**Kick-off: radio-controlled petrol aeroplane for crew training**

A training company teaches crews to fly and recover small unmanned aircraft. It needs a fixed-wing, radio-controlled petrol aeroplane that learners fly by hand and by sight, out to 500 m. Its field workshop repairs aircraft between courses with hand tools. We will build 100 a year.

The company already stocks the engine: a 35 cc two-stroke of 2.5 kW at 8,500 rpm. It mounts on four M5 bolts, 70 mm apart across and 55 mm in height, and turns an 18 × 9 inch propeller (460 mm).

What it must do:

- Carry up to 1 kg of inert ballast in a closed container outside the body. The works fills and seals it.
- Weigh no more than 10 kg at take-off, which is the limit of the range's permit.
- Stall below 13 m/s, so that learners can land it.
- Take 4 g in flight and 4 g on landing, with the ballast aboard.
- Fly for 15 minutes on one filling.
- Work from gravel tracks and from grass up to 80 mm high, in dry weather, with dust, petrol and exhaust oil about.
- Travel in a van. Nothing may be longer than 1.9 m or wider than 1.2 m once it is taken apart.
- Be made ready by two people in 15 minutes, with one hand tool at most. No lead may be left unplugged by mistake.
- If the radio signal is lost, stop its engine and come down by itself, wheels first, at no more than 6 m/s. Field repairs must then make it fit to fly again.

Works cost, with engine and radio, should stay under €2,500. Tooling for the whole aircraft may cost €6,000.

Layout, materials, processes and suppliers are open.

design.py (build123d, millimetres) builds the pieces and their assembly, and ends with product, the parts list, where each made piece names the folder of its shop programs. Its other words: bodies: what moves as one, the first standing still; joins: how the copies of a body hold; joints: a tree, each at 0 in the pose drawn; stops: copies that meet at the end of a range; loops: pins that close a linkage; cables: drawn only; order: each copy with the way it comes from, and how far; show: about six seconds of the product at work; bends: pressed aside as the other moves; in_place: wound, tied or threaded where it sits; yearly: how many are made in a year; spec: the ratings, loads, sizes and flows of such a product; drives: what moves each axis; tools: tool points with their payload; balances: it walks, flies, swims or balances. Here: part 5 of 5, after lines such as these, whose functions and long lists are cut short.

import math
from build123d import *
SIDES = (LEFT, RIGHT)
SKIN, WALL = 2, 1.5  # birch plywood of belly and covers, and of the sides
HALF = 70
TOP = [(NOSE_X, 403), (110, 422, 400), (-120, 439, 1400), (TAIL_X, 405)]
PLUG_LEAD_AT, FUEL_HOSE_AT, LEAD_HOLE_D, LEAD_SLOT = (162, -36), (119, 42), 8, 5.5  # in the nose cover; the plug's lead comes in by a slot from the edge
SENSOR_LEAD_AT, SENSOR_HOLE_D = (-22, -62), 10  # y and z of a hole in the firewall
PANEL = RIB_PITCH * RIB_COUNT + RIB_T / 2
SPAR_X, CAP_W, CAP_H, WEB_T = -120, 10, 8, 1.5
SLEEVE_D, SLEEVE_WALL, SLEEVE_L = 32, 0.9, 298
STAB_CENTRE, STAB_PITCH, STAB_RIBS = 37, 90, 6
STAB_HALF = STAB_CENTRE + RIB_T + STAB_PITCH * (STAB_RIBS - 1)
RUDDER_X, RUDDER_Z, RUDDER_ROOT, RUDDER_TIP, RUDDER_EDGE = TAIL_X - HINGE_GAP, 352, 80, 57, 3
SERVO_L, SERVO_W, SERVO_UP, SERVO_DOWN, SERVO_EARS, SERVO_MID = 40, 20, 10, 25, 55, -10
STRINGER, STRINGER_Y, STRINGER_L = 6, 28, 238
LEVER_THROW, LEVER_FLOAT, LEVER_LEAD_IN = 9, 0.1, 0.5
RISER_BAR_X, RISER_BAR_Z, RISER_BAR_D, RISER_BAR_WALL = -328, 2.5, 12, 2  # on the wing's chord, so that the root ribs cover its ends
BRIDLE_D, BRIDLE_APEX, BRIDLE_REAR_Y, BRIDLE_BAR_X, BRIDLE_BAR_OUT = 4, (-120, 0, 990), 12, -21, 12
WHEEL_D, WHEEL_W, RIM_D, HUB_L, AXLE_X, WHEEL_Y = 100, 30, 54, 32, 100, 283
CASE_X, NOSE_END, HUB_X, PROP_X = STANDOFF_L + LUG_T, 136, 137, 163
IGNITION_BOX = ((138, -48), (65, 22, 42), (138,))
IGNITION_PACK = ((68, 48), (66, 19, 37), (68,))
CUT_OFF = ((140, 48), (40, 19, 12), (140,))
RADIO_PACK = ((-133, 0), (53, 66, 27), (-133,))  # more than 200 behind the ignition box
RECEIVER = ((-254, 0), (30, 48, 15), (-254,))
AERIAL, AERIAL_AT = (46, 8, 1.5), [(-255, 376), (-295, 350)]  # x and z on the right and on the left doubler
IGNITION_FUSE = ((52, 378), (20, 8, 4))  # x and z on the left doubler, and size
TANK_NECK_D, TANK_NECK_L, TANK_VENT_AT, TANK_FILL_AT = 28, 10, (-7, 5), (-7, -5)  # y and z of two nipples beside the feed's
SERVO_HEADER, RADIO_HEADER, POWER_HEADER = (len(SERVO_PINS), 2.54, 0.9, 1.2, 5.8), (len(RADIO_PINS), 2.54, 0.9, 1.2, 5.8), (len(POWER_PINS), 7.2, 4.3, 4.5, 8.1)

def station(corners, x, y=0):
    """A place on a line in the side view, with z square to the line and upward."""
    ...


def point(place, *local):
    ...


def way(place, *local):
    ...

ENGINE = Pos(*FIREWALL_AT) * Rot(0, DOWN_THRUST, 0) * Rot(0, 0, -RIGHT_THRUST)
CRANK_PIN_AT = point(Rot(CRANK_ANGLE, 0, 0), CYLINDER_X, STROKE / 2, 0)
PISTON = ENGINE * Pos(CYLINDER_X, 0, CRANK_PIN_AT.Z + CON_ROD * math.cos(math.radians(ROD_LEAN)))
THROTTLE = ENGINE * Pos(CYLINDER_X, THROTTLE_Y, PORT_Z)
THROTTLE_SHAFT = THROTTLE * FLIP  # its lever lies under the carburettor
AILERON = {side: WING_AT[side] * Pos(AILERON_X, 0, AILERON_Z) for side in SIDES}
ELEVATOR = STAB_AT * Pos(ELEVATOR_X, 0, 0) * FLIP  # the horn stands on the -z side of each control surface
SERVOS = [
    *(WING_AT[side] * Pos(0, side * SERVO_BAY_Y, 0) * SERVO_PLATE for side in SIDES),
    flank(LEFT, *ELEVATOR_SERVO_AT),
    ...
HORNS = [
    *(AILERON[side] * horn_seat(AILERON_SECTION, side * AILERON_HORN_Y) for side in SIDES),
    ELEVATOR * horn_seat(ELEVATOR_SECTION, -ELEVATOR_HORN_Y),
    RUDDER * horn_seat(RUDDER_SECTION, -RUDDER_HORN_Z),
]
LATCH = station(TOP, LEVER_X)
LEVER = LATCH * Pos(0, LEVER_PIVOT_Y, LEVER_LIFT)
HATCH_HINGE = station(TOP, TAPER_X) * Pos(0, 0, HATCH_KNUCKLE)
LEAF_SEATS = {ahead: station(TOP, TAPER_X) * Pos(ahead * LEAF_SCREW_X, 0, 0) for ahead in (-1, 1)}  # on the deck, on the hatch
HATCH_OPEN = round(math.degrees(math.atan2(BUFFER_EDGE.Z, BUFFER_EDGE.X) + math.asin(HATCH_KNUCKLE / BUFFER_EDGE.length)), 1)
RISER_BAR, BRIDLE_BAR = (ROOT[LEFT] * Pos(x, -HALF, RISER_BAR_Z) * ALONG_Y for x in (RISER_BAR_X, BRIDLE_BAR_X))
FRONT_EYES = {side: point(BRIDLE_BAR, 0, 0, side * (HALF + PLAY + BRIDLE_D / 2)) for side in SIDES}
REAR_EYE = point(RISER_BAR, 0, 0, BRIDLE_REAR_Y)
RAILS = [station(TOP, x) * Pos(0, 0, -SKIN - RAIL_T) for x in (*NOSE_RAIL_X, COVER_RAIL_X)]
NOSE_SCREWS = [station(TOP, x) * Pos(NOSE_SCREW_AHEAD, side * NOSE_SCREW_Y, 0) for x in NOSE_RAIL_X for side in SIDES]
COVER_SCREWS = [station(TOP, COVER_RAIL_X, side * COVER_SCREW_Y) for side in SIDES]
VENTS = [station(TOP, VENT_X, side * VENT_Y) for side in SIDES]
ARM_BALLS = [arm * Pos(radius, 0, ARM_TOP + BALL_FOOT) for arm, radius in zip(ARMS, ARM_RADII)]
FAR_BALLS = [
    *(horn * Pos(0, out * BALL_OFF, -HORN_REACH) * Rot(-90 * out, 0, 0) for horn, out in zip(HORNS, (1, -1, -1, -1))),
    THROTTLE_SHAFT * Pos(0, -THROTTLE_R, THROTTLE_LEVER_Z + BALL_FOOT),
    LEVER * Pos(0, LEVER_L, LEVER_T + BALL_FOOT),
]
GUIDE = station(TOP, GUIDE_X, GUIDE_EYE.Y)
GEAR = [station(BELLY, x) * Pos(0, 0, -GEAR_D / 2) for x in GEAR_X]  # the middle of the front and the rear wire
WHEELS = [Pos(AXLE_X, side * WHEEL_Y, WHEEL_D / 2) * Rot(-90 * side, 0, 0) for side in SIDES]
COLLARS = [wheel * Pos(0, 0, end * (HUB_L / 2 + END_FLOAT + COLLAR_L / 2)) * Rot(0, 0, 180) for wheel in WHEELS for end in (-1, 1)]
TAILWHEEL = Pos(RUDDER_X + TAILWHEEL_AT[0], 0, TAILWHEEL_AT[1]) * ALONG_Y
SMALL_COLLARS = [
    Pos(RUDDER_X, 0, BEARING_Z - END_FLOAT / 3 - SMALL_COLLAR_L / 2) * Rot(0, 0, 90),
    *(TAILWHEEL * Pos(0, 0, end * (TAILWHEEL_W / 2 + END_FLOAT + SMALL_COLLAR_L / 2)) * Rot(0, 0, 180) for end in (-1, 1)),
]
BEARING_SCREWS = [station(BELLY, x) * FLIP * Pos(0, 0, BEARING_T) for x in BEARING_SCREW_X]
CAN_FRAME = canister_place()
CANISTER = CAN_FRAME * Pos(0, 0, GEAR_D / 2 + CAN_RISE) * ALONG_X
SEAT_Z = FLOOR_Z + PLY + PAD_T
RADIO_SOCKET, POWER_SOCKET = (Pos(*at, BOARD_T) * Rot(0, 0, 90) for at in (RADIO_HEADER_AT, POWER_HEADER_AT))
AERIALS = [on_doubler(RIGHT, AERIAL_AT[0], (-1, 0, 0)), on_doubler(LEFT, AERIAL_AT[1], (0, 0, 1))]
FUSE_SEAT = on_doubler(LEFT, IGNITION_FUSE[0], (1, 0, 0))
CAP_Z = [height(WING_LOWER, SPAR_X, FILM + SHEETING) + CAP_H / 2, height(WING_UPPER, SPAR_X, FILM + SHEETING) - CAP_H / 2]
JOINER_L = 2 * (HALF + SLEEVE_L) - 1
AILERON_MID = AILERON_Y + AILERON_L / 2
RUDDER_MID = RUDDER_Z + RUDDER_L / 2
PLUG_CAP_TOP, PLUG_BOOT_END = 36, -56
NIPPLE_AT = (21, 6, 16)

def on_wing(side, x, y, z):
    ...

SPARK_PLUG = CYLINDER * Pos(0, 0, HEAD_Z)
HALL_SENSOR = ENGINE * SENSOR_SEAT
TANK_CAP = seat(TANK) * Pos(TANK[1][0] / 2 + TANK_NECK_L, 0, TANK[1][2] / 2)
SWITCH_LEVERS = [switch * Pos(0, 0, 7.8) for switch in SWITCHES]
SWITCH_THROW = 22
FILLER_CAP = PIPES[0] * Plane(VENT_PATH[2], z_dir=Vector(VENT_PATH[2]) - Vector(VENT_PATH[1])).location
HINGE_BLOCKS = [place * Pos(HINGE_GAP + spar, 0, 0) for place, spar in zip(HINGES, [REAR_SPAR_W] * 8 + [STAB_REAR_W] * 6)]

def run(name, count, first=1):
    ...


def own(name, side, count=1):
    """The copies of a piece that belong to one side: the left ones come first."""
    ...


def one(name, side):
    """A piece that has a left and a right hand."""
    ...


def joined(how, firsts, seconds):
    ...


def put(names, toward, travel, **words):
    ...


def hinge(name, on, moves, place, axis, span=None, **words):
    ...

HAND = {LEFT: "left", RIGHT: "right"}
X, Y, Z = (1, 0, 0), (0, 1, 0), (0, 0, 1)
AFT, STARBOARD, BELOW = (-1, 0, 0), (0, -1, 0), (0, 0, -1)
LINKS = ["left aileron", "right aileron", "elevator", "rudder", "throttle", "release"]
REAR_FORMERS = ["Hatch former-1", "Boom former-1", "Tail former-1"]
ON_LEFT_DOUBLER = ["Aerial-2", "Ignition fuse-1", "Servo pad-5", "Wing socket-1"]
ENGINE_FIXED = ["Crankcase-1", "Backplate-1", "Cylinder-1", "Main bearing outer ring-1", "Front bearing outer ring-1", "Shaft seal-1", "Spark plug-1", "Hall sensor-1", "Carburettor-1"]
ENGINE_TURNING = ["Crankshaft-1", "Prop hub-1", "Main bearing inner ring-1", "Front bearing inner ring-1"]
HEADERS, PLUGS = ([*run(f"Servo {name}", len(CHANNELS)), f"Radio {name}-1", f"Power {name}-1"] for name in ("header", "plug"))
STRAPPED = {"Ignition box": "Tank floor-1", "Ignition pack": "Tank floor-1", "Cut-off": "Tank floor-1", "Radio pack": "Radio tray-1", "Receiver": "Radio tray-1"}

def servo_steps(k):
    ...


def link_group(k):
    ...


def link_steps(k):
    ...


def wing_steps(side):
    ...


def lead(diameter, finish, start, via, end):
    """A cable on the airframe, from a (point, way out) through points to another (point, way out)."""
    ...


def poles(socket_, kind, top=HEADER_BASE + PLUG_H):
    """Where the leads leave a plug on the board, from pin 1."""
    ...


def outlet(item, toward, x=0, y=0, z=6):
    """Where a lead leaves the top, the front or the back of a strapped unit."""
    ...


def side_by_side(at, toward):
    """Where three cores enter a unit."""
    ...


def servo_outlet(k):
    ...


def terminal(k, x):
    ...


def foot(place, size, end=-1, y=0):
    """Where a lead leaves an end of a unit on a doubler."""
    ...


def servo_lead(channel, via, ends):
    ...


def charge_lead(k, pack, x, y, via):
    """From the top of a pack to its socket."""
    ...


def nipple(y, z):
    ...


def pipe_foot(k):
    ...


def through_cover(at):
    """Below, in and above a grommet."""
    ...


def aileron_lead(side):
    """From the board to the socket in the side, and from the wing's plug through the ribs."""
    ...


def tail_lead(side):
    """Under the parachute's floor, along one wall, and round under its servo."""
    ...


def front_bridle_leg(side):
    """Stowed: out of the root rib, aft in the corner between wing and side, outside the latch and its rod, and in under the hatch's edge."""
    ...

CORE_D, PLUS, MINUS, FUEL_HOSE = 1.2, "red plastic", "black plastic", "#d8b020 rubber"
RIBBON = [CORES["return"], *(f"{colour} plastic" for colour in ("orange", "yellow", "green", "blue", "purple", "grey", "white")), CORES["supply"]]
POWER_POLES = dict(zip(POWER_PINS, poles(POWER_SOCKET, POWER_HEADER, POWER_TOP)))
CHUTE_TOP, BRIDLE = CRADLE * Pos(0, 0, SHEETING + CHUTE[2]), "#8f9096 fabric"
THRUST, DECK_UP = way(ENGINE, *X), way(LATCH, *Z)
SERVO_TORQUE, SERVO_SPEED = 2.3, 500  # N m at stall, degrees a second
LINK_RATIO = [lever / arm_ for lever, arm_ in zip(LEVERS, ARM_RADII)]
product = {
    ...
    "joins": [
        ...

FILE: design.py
        *joined("glue", "Hatch-1", ["Hinge batten-2", *run("Hatch stringer", 2)]),
        *joined("rests", "Parachute-1", "Cradle-1"),
        *joined("glue", "Bridle bar-1", run("Bridle cap", 2)),
        *joined("glue", "Nose cover-1", ["Servo pad-6", "Rod guide-1", *run("Vent pipe", 2), *run("Vent boss", 2)]),
        *([pipe, boss, "glue"] for pipe, boss in zip(run("Vent pipe", 2), run("Vent boss", 2))),
        *joined("snap", "Firewall-1", "Firewall grommet-1"),
        *joined("snap", "Nose cover-1", run("Grommet", 2)),
        *joined("press", "Vent pipe-1", "Filler cap-1"),
        *joined("press", "Firewall-1", run("Firewall nut", 4)),
        *joined("press", "Cover rail-1", run("Cover nut", 2)),
        *joined("glue", run("Tail rib", 2 * STAB_RIBS) + run("Tail centre rib", 2), ["Tail spar-1", "Tail rear spar-1", "Tail leading edge-1"]),
        *joined("glue", run("Tail centre rib", 2), run("Tail sheeting", 2)),
        *joined("glue", "Tail rear spar-1", run("Hinge fork", 6, 9) + run("Hinge block", 6, 9) + run("Tail film", 2)),
        *([f"Hinge block-{k}", f"Hinge fork-{k}", "glue"] for k in range(1, len(HINGE_BLOCKS) + 1)),
        *joined("glue", "Fin-1", ["Tail post-1", "Dorsal strake-1", *run("Fin film", 2), *run("Hinge fork", 2, 16)]),
        *joined("glue", "Tail post-1", "Hinge fork-15"),
        *joined("glue", "Left elevator-1", "Horn-3"),
        *joined("glue", "Rudder-1", ["Horn-4", *run("Hinge tongue", 3, 15)]),
        *([pin, sleeve, "press"] for pin, sleeve in zip(run("Fork pin", 2), run("Fork sleeve", 2))),
        *joined("solder", "Front leg-1", "Rear leg-1"),
        *joined("tie", run("Binding", 2), ["Front leg-1", "Rear leg-1"]),
        *joined("tie", [one("sling", side) for side in SIDES], "Front leg-1"),
        *joined("linked", [one("sling", side) for side in SIDES], "Shock ring-1"),
        *joined("tie", run("Gear band", 2), ["Gear peg-1", "Front leg-1"]),
        *joined("tie", run("Gear band", 2, 3), ["Gear peg-2", "Rear leg-1"]),
        *joined("glue", "Canister tube-1", run("Canister cap", 2)),
        *joined("clamp", run("Canister clamp", 2), ["Canister tube-1", "Canister bracket-1"]),
        *joined("press", "Spark plug-1", "Plug cap-1"),  # a spring ring in the cap grips the plug
        *joined("glue", "Tank floor-1", "Nose pad-1"),
        *joined("glue", "Radio tray-1", ["Receiver pad-1", "Radio pack pad-1"]),
        *joined("glue", "Right doubler-1", ["Aerial-1", "Wing socket-2"]),
        *joined("glue", "Left doubler-1", ON_LEFT_DOUBLER),
        *joined("tie", run("Tank strap", 2), "Tank-1"),  # all straps close by hook and loop on top
        *([f"{name} strap-1", f"{name}-1", "tie"] for name in STRAPPED),
        *joined("solder", "Power board-1", HEADERS),
        *([header_, plug_, "press"] for header_, plug_ in zip(HEADERS, PLUGS)),  # sprung contacts and a friction latch
    ],
    "joints": [
        hinge("propeller", "airframe", "propeller", ENGINE * Pos(PROP_X, 0, 0), X),
        hinge("big end", "propeller", "con rod", ENGINE * Pos(CRANK_PIN_AT), X),
        {"name": "piston", "type": "slide", "on": "airframe", "moves": "piston", "at": list(PISTON.position), "axis": list(way(PISTON, *Z))},
        *(hinge(f"{HAND[side]} aileron", "airframe", f"{HAND[side]} aileron", AILERON[side] * Pos(0, side * AILERON_MID, 0), Y, (-20, 20)) for side in SIDES),
        hinge("elevator", "airframe", "elevator", ELEVATOR, STARBOARD, (-20, 20)),
        hinge("rudder", "airframe", "rudder", Pos(RUDDER_X, 0, RUDDER_MID), Z, (-25, 25)),
        hinge("throttle", "airframe", "throttle", THROTTLE_SHAFT, Z, (-37.5, 37.5)),  # wide open to shut; idle is at 30
        hinge("release", "airframe", "release", LEVER, BELOW, (0, LEVER_THROW)),
        *(hinge(f"{name} servo", "airframe", f"{name} servo", servo * Pos(0, 0, SERVO_UP), Z) for name, servo in zip(LINKS, SERVOS)),
        *({"name": f"{name} link", "type": "ball", "on": f"{name} servo", "moves": f"{name} link", "at": list(ARM_BALLS[k].position), "axis": list(way(ARM_BALLS[k], *Z))} for k, name in enumerate(LINKS)),
        hinge("hatch", "airframe", "hatch", HATCH_HINGE, STARBOARD, (0, HATCH_OPEN), after={"release": LEVER_THROW}, holds_by=["Latch lever-1", "Hatch tongue-1"]),
        *(hinge(f"{HAND[side]} wheel", "airframe", f"{HAND[side]} wheel", Pos(wheel.position), Y) for side, wheel in zip(SIDES, WHEELS)),
        hinge("tailwheel", "rudder", "tailwheel", TAILWHEEL, Z),
        *(hinge(f"{name} switch", "airframe", f"{name} switch", SWITCH_LEVERS[k], Y, (0, SWITCH_THROW), holds_by=[f"Switch-{k + 1}", f"Switch lever-{k + 1}"]) for k, name in enumerate(("radio", "ignition"))),
    ],
    "stops": [{"joint": "hatch", "at": HATCH_OPEN, "between": ["Hatch-1", "Hatch buffer-1"]}],
    "bends": [["Kick spring-1", "Hatch-1"], ["Rod guide-1", "Release rod-1"]],
    "loops": [
        {"between": ["con rod", "piston"], "at": list(PISTON.position), "axis": list(THRUST)},
        *({"between": [f"{name} link", name], "type": "ball", "at": list(ball_.position), "axis": list(way(ball_, *Z))} for name, ball_ in zip(LINKS, FAR_BALLS)),
    ],
    "drives": [
        {"joint": "propeller", "by": ["Crankcase-1", "Crankshaft-1"], "rated": 2.8, "peak": 3, "speed": 8500 * 6},
        *({"joint": name, "by": [f"Servo case-{k}", f"Servo output-{k}"], "rated": round(SERVO_TORQUE * ratio / 3, 1), "peak": round(SERVO_TORQUE * ratio, 1), "speed": round(SERVO_SPEED / ratio)}
          for k, (name, ratio) in enumerate(zip(LINKS, LINK_RATIO), 1)),
    ],
    "tools": [{"on": "Canister tube-1", "at": list(CANISTER.position), "payload_kg": 1}],
    "balances": True,

    # Radio rail, 6.6 V, 24 A with all six servos stalled: radio pack with its 30 A fuse, 14 AWG, the 30 A switch in its plus lead, J1 (XT60), the board's pours.
    #   J2, a 9-wire ribbon: return, the receiver's seven pulse outputs, and its supply (0.1 A) behind a 0.5 A resettable fuse. Its two aerials stand at right angles.
    #   J3 to J9, 22 AWG three-core leads (pin 1 pulse, orange; 2 supply, red; 3 return, brown; 3.9 A), each behind its own 4 A resettable fuse:
    #   right aileron, rudder, elevator, release, throttle, cut-off, left aileron. The ailerons' leads part at the wing roots.
    #   Each servo holds its own driver and position sensor; the plug that joins its short lead to the long one beside it is left out
    # Ignition rail, 6.6 V, 0.6 A, isolated from the radio: ignition pack, 3 A fuse, ignition switch, cut-off, ignition box.
    #   From the box: a screened lead to the plug cap, a three-core lead to the Hall sensor.
    # Each pack is charged and balanced at its own socket in the left side, with the covers on; the charging leads are fused at 3 A in the pack.
    # Stop: the ignition switch or the cut-off kills the spark. Without a signal the receiver opens the cut-off and shuts the throttle, and after 1.5 s more frees the hatch,
    #   whose lanyard draws out the pilot chute and the canopy; the aircraft hangs level in its bridle and comes down on its wheels at 5 m/s.
    # The hoses go over their nipples and are wired there; they are drawn up to them
    # The vent's hose dips to the tank's floor, so that it holds the fuel when upside down; both pipes' hoses let the nose cover be lifted and laid aside.
    "cables": [
        lead(3, MINUS, outlet(RADIO_PACK, Z, -20, -24), [(-162, -14, 358)], POWER_POLES["return"]),
        lead(3, PLUS, outlet(RADIO_PACK, Z, -20, 22), [(-170, 20, 374), (-232, 10, 374), (-251, 22, 358)], terminal(0, 0)),
        lead(3, PLUS, terminal(0, -9.5), [(-230, 20, 358), (-186, 6, 364)], POWER_POLES["supply"]),
        *charge_lead(0, RADIO_PACK, 18, 22, (-120, 32, 358)),
        *(lead(CORE_D, finish, start, [(-228, start[0].Y, 344)], outlet(RECEIVER, Z, 11.5, start[0].Y)) for finish, start in zip(RIBBON, poles(RADIO_SOCKET, RADIO_HEADER))),
        *(core for side in SIDES for core in aileron_lead(side) + tail_lead(side)),
        *servo_lead("release", [(-184, 2, 370), (-140, 22, 380), (-58, 42, 385), (-11, 44, 390), (40, 52, 398), (100, 58, 396), (160, 61, 392), (171, 59, 390)], servo_outlet(5)),
        *servo_lead("throttle", [(-182, 12, 354), (-140, 26, 366), (-58, 40, 362), (-11, 44, 360), (40, 48, 362), (100, 50, 366)], servo_outlet(4)),
        *servo_lead("cut-off", [(-190, 22, 350), (-160, 42, 348), (-99, 42, 340), (-58, 44, 340), (-11, 46, 350), (40, 56, 357), (96, 56, 358), (110, 54, 334)], side_by_side(*outlet(CUT_OFF, AFT, y=6))),
        lead(1.6, PLUS, outlet(IGNITION_PACK, Z, 13), [(80, 57, 370)], foot(FUSE_SEAT, IGNITION_FUSE[1], 1)),
        lead(1.6, PLUS, foot(FUSE_SEAT, IGNITION_FUSE[1]), [(35, 56, 379), (36, 38, 380), (30, 29, 380)], terminal(1, -9.5)),
        *charge_lead(1, IGNITION_PACK, 27, -2, (95, 43, 372)),
        lead(1.6, PLUS, terminal(1, 0), [(24, 23, 384), (44, 38, 376), (70, 46, 362), (110, 48, 356)], outlet(CUT_OFF, Z, -14, 2)),
        lead(1.6, MINUS, outlet(IGNITION_PACK, X, y=-4), [], outlet(CUT_OFF, AFT, y=-4)),
        *(lead(1.6, finish, outlet(CUT_OFF, X, z=z), [(181, 28, SEAT_Z + z), (184, -30, SEAT_Z + z)], outlet(IGNITION_BOX, X, y=4, z=z)) for finish, z in ((PLUS, 8), (MINUS, 5))),
        lead(5, "#b4b4b8 plastic", outlet(IGNITION_BOX, Z, 20, 6), [*through_cover(PLUG_LEAD_AT), (159, -30, 458), (180, -12, 495)], (point(SPARK_PLUG, PLUG_BOOT_END, 0, PLUG_CAP_TOP), -THRUST)),
        lead(2.5, "white plastic", outlet(IGNITION_BOX, X, y=-2, z=28),
             [(186, -42, 330), (191, -28, 306), *(point(ENGINE, x, *SENSOR_LEAD_AT) for x in (-13, -4.5, 4)), *(point(ENGINE, *at) for at in ((32, -22, -78), (60, -21, -90), (82, -21, -68), (88, -21, -42), (99, -18, -24)))],
             (point(HALL_SENSOR, -12, 0, 5.5), way(HALL_SENSOR, -1, 0, 0.3))),
        lead(5, FUEL_HOSE, nipple(0, 0), [(183, 19, 347), (165, 37, 359), (132, 38, 377), *through_cover(FUEL_HOSE_AT), (142, 48, 460), (220, 55, 478), (284, 62, 458)], (point(THROTTLE, *NIPPLE_AT), way(THROTTLE, *Z))),
        lead(5, FUEL_HOSE, nipple(*TANK_FILL_AT), [(188, -5, 360), (163, -3, 384), (70, -4, 384), (28, -8, 384), (8, 14, 385), (26, 34, 389)], pipe_foot(0)),
        lead(5, FUEL_HOSE, nipple(*TANK_VENT_AT), [(180, -14, 364), (160, -21, 381), (118, -26, 380), (90, -46, 362), (77, -50, 334), (58, -50, 317), (40, -48, 336), (41, -40, 380)], pipe_foot(1)),
        lead(1.2, MINUS, outlet(RECEIVER, AFT, y=-10, z=9), [(-279, -22, 326), (-264, -48, 345), (-226, -60, 358), (-219, -64, 370)], foot(AERIALS[0], AERIAL)),
        lead(1.2, MINUS, outlet(RECEIVER, AFT, y=10, z=9), [(-286, 18, 319), (-295, 42, 311), (-295, 61, 315)], foot(AERIALS[1], AERIAL)),
        # Each leg of the bridle has an eye drawn tight round its bar; the rest of the legs and the riser lie folded in the pack
        # Tape along each wing root holds a front leg down, and the canopy tears it off; the tape and the eyes aren't drawn
        *(front_bridle_leg(side) for side in SIDES),
        lead(BRIDLE_D, BRIDLE, (point(CHUTE_TOP, 22, BRIDLE_REAR_Y, 0), (1, 0, 1)), [(-343, BRIDLE_REAR_Y, 422)], (REAR_EYE + Vector(0, 0, RISER_BAR_D / 2), Z)),
        # The lanyard pays out of the pack as the hatch opens
        {"d": 1.5, "finish": "white fabric", "through": [
            ["hatch", list(point(LEAF_SEATS[1], STRINGER_L - 20, STRINGER_Y, -SKIN - STRINGER)), list(Vector(-1, 0, -1).normalized())],
            ["airframe", list(point(CHUTE_TOP, 0, STRINGER_Y, 0)), list(Vector(-2, 0, -1).normalized())],
        ]},
    ],
    "order": [
        *(link_group(k) for k in range(len(LINKS))),
        *(step for side in SIDES for step in wing_steps(side)),
        {"group": "firewall", "steps": [put("Firewall-1", Z, 10), put(run("Firewall nut", 4), -THRUST, 12), put([one("corner strip", side) for side in SIDES], -THRUST, 12)]},
        {"group": "cover rail", "steps": [put("Cover rail-1", Z, 10), put(run("Cover nut", 2), way(RAILS[2], *BELOW), 12)]},
        {"group": "radio tray", "steps": [
            put("Radio tray-1", Z, 10),
            put(run("Board spacer", 4), Z, 10),
            put(run("Board nut", 4), BELOW, 10),
            put(["Receiver pad-1", "Radio pack pad-1"], Z, 10),
        ]},
        {"group": "board", "steps": [put("Power board-1", Z, 10), put(HEADERS, Z, 10)]},
        {"group": "tank floor", "steps": [
            put("Tank floor-1", Z, 10),
            put("Nose pad-1", Z, 10),
            {"put": [*run("Tank strap", 2), "Ignition box strap-1", "Ignition pack strap-1", "Cut-off strap-1"], "in_place": "threaded"},  # left slack until their units are in
        ]},
        {"group": "tailplane", "steps": [
            put("Tail spar-1", Z, 10),
            *(put(name, (0, side, 0), STAB_HALF) for side in SIDES for name in own("Tail centre rib", side) + own("Tail rib", side, STAB_RIBS)),
            put("Tail leading edge-1", X, 15),
            put("Tail rear spar-1", AFT, 15),
            put(run("Hinge block", 6, 9), Z, 20),
            put("Tail sheeting-1", Z, 15),
            put("Tail sheeting-2", BELOW, 15),
            *(put(own("Tail film", side), (0, side, 0), STAB_HALF) for side in SIDES),  # wrapped round and shrunk, not slid on
        ]},
        {"group": "fin", "steps": [put("Fin-1", Z, 10), put("Fin film-1", Y, 10), put("Fin film-2", STARBOARD, 10)]},
        {"group": "left elevator", "steps": [put("Left elevator-1", Z, 10), put("Horn-3", way(HORNS[2], *BELOW), 15)]},
        {"group": "rudder", "steps": [put("Rudder-1", Z, 10), put("Horn-4", way(HORNS[3], *BELOW), 15)]},
        {"group": "tiller", "steps": [put("Tiller-1", Z, 10), put(run("Fork pin", 2), BELOW, 25), put(run("Fork sleeve", 2), Z, 15)]},
        {"group": "tailwheel", "steps": [
            put("Tailwheel leg-1", Z, 10),
            put("Small collar-1", Z, 60),
            put("Small collar-2", Y, 35),
            put(["Tail hub-1", "Tail tyre-1"], Y, 30),
            put("Small collar-3", Y, 15),
            *(put(f"Set screw-{k}", way(place, *X), 8) for k, place in enumerate(SMALL_COLLARS, 5)),
        ]},
        {"group": "main gear", "steps": [
            put("Front leg-1", Z, 10),
            put("Rear leg-1", AFT, 20),
            {"put": run("Binding", 2), "in_place": "wound"},
            {"put": [one("sling", side) for side in SIDES], "in_place": "tied"},
            {"put": ["Shock ring-1"], "in_place": "threaded"},
            *(step for k, side in enumerate(SIDES) for step in (
                put(f"Collar-{2 * k + 1}", (0, side, 0), 60),
                put(own("Wheel hub", side) + own("Tyre", side), (0, side, 0), 50),
                put(f"Collar-{2 * k + 2}", (0, side, 0), 15),
            )),
            *(put(f"Set screw-{k}", way(place, *X), 8) for k, place in enumerate(COLLARS, 1)),
        ]},
        {"group": "hatch", "steps": [
            put("Hatch-1", Z, 10),
            put("Hinge batten-2", -DECK_UP, 10),
            put(run("Hatch stringer", 2), -DECK_UP, 10),
            put("Hatch tongue-1", DECK_UP, 10),
            put(run("Tongue screw", 2), DECK_UP, 15),
            put(run("Tongue nut", 2), -DECK_UP, 10),
            put(["Deck leaf-1", "Hatch leaf-1"], DECK_UP, 10),
            put(run("Leaf screw", 4, 5), DECK_UP, 15),
        ]},
        {"group": "rear deck", "steps": [put("Rear deck-1", Z, 10), put("Hinge batten-1", -DECK_UP, 10), put("Hatch buffer-1", DECK_UP, 10)]},
        {"group": "latch deck", "steps": [
            put("Latch plate-1", Z, 10),
            put("Latch deck-1", DECK_UP, 10),
            put("Kick spring-1", -DECK_UP, 10),
            put(run("Kick screw", 2), DECK_UP, 15),
            put(run("Kick nut", 2), -DECK_UP, 10),
        ]},
        {"group": "nose cover", "steps": [
            put("Nose cover-1", Z, 10),
            put("Servo pad-6", way(SERVOS[5], *BELOW), 10),
            put(run("Vent boss", 2), way(VENTS[0], *BELOW), 10),
            put(run("Vent pipe", 2), way(VENTS[0], *Z), 25),
            put("Filler cap-1", way(FILLER_CAP, *Z), 12),
            put("Rod guide-1", way(GUIDE, *Z), 10),
            *(put(f"Grommet-{k}", way(station(TOP, at[0]), *Z), 10) for k, at in enumerate((PLUG_LEAD_AT, FUEL_HOSE_AT), 1)),
            *servo_steps(5),
        ]},
        {"group": "canister", "steps": [put("Canister tube-1", Z, 10), put("Canister cap-1", way(CANISTER, *Z), 15), put("Canister cap-2", way(CANISTER, *BELOW), 15)]},
        {"group": "left side", "steps": [
            put("Left side-1", Z, 10),
            put(["Left doubler-1", "Left saddle-1"], STARBOARD, 10),
            put(ON_LEFT_DOUBLER, STARBOARD, 10),
            put("Servo pad-3", way(SERVOS[2], *BELOW), 10),
        ]},
        put("Right side-1", Z, 10),
        put(["Right doubler-1", "Right saddle-1"], Y, 10),
        put(["Aerial-1", "Wing socket-2"], Y, 10),
        put("Servo pad-4", way(SERVOS[3], *BELOW), 10),
        *(put(name, Y, 20) for name in ("@firewall", "Tank former-1", "Spar former-1", "Bay former-1", "Gear plate-1", "@tank floor", "@radio tray", "Bay floor-1", run("Nose rail", 2), "@cover rail")),
        *(put(name, Y, 20) for name in (["Top longeron-2", "Bottom longeron-2"], REAR_FORMERS, ["Top longeron-1", "Bottom longeron-1"], "Tail post-1", "@left side")),
        put(["Centre sleeve-1", "Riser bar-1"], Y, 2 * HALF + 10),
        put([*run("Gear peg", 2), "Bridle bar-1"], Y, 2 * HALF + 30),
        put("Belly-1", BELOW, 30),
        put("@latch deck", DECK_UP, 30),
        put("@rear deck", DECK_UP, 20),
        {"put": ["Elevator wire-1"], "path": [[50, 0, 0], [0, 100, 0]]},
        put("@tailplane", Y, STAB_HALF + HALF),
        *(put(own("Tail tip", side), (0, side, 0), 15) for side in SIDES),
        put("@fin", Z, 70),
        put("Dorsal strake-1", Z, 20),
        put(run("Hinge fork", 9, 9) + run("Hinge tongue", 9, 9), AFT, 30),
        put("@left elevator", AFT, 35),
        put("Right elevator-1", AFT, 35),
        put("@rudder", AFT, 30),
        put("Tailwheel bearing-1", BELOW, 40),
        put(run("Tail screw", 2), way(BEARING_SCREWS[0], *Z), 35),
        put("@tiller", AFT, 90),
        put("@tailwheel", BELOW, 50),
        put("Set screw-8", Y, 8),
        put("@main gear", way(GEAR[0], *BELOW), 30),
        put(run("Gear strap", 4), way(GEAR[0], *BELOW), 15),
        put(run("Strap screw", 8), way(GEAR[0], *BELOW), 20),
        {"put": run("Gear band", 4), "in_place": "tied"},
        {"put": ["Ignition box-1"], "path": [[-55, 0, 0], [0, 0, 130]]},
        {"put": ["Cut-off-1"], "path": [[-38, 0, 0], [0, 0, 130]]},
        {"put": ["Ignition pack-1"], "path": [[-42, 0, 0], [0, 0, 42], [45, 0, 0], [0, 0, 90]]},
        {"put": ["Switch-1", "Switch lever-1"], "path": [[0, -32, 0], [58, 0, 0], [0, 0, 110]]},
        {"put": ["Switch-2", "Switch lever-2"], "path": [[0, -32, 0], [50, 0, 0], [0, 0, 90]]},
        put(run("Switch nut", 2), Y, 30),
        {"put": ["Charge socket-1"], "path": [[0, -16, 0], [-55, 0, 0], [0, 0, 100]]},
        {"put": ["Charge socket-2"], "path": [[0, -16, 0], [0, 0, 70]]},
        put(run("Socket nut", 2), Y, 10),
        {"put": ["Tank-1", "Tank cap-1"], "path": [[-150, 0, 0], [0, 0, 13], [-360, 0, 0], [0, 0, 130]]},
        {"put": ["Radio pack-1"], "path": [[70, 0, 0], [0, 0, 130]]},
        {"put": ["Receiver-1"], "path": [[0, 0, 3], [62, 0, 0], [0, 0, 130]]},
        {"put": ["Radio pack strap-1", "Receiver strap-1"], "in_place": "tied"},
        put("@board", Z, 140),
        put(run("Board screw", 4), Z, 10),
        put(PLUGS, Z, 130),
        put("@nose cover", way(RAILS[0], *Z), 40),
        *(put(f"Nose screw-{k}", way(place, *Z), 15) for k, place in enumerate(NOSE_SCREWS, 1)),
        put("Firewall grommet-1", THRUST, 15),
        put(run("Standoff", 4), THRUST, 10),
        put([*ENGINE_FIXED, *ENGINE_TURNING, "Con rod-1", "Piston-1", "Throttle shaft-1"], THRUST, 20),
        put(run("Engine washer", 4), THRUST, 10),
        put(run("Engine bolt", 4), THRUST, 55),
        put("Exhaust gasket-1", way(ENGINE, *STARBOARD), 10),
        put("Silencer-1", way(ENGINE, *STARBOARD), 20),
        put(run("Silencer washer", 2), way(ENGINE, *STARBOARD), 70),
        put(run("Silencer bolt", 2), way(ENGINE, *STARBOARD), 70),
        put("Plug cap-1", way(ENGINE, *Z), 35),
        *(step for k in (2, 3, 4) for step in servo_steps(k) + link_steps(k)),
        put("Cradle-1", Z, 120),
        put(run("Cradle screw", 4), Z, 10),
        put("Parachute-1", Z, 120),
        put("@hatch", DECK_UP, 30),
        put(run("Leaf screw", 4), DECK_UP, 15),
        *(put(name, DECK_UP, 25) for name in ("Lever bush-1", "Latch lever-1", "Lever washer-1", "Lever screw-1")),
        put("Lever keeper-1", way(LATCH, *AFT), 30),
        put(run("Keeper screw", 2), DECK_UP, 25),
        {"put": run("Latch nut", 3), "path": [list(DECK_UP * -12), [65, 0, 0], [0, 0, 50]]},
        *link_steps(5),
        put("Wing joiner-1", Y, JOINER_L / 2 + HALF + 10),
        *(put(f"Bridle cap-{k}", (0, side, 0), 15) for k, side in enumerate(SIDES, 1)),  # the bridle's front eyes go on their bar before its caps
        *(step for side in SIDES for step in (put(f"@{HAND[side]} wing", (0, side, 0), SLEEVE_L + 10), {"put": own("Wing screw", side), "path": [[0, -side * 30, 0], [0, 0, 70]]})),
        {"put": ["Wing cover-1"], "path": [[0, -50, 0], [0, 0, 30]]},
        put(run("Cover screw", 2), way(COVER_SCREWS[0], *Z), 15),
        put("Propeller-1", THRUST, 30),
        put("Prop washer-1", THRUST, 10),
        put(run("Prop lock washer", 4), THRUST, 10),
        put(run("Prop bolt", 4), THRUST, 35),
        put("Canister bracket-1", way(CAN_FRAME, *Z), 15),
        put(run("Gear strap", 2, 5), way(CAN_FRAME, *BELOW), 15),
        put(run("Bracket screw", 4), way(CAN_FRAME, *Z), 15),
        put(run("Bracket nut", 4), way(CAN_FRAME, *BELOW), 10),
        put("@canister", way(CAN_FRAME, *Z), 15),
        {"put": run("Canister clamp", 2), "in_place": "tied"},  # passed round and ratcheted tight
    ],
    "show": [
        {"move": {"propeller": 720, "throttle": -30}, "seconds": 0.9, "steady": True},
        {"move": {"propeller": 1800, "left aileron": 20, "right aileron": -20, "rudder": 25, "elevator": 20}, "seconds": 1.1, "steady": True},
        {"move": {"propeller": 2880, "left aileron": -20, "right aileron": 20, "rudder": -25, "elevator": -20}, "seconds": 1.1, "steady": True},
        {"move": {"propeller": 3600, "left aileron": 0, "right aileron": 0, "rudder": 0, "elevator": 0, "throttle": 37.5}, "seconds": 1.1, "steady": True},
        {"move": {"release": LEVER_THROW}, "seconds": 0.6},
        {"move": {"hatch": HATCH_OPEN}, "seconds": 1.2},
    ],
    "spec": {
        "grams": 7400,  # estimate: 7.0 kg dry, and the 0.4 kg canister
        "size": [1650, 2570, None],
        "volts": 6.6,
        "flows": [{"of": "petrol", "bar": 0.1, "in": list(point(TANK_CAP, 11, *TANK_FILL_AT)), "out": list(point(TANK_CAP, 11, *TANK_VENT_AT)), "bore": 2}],  # filling, until the vent overflows
        "loads": [  # at 4 g: each wing panel's net lift, the payload, and each wheel in a landing
            *({"on": own("Spar cap", side, 2)[0], "newtons": 130, "way": list(Z), "at": list(point(on_wing(side, SPAR_X, PANEL / 2, CAP_Z[0])))} for side in SIDES),
            {"on": "Canister tube-1", "newtons": 40, "way": list(BELOW), "at": list(CANISTER.position)},
            *({"on": f"Tyre-{k}", "newtons": 170, "way": list(Z), "at": list(wheel.position - Vector(0, 0, WHEEL_D / 2))} for k, wheel in enumerate(WHEELS, 1)),
            {"on": "Riser bar-1", "newtons": 650, "way": list(Z), "at": list(RISER_BAR.position)},  # the parachute's opening shock
            *({"on": "Bridle bar-1", "newtons": 650, "way": list(pull), "at": list(FRONT_EYES[side])} for side, pull in zip(SIDES, (Z, AFT))),  # the same on one front leg, from above and from behind
        ],
    },
}
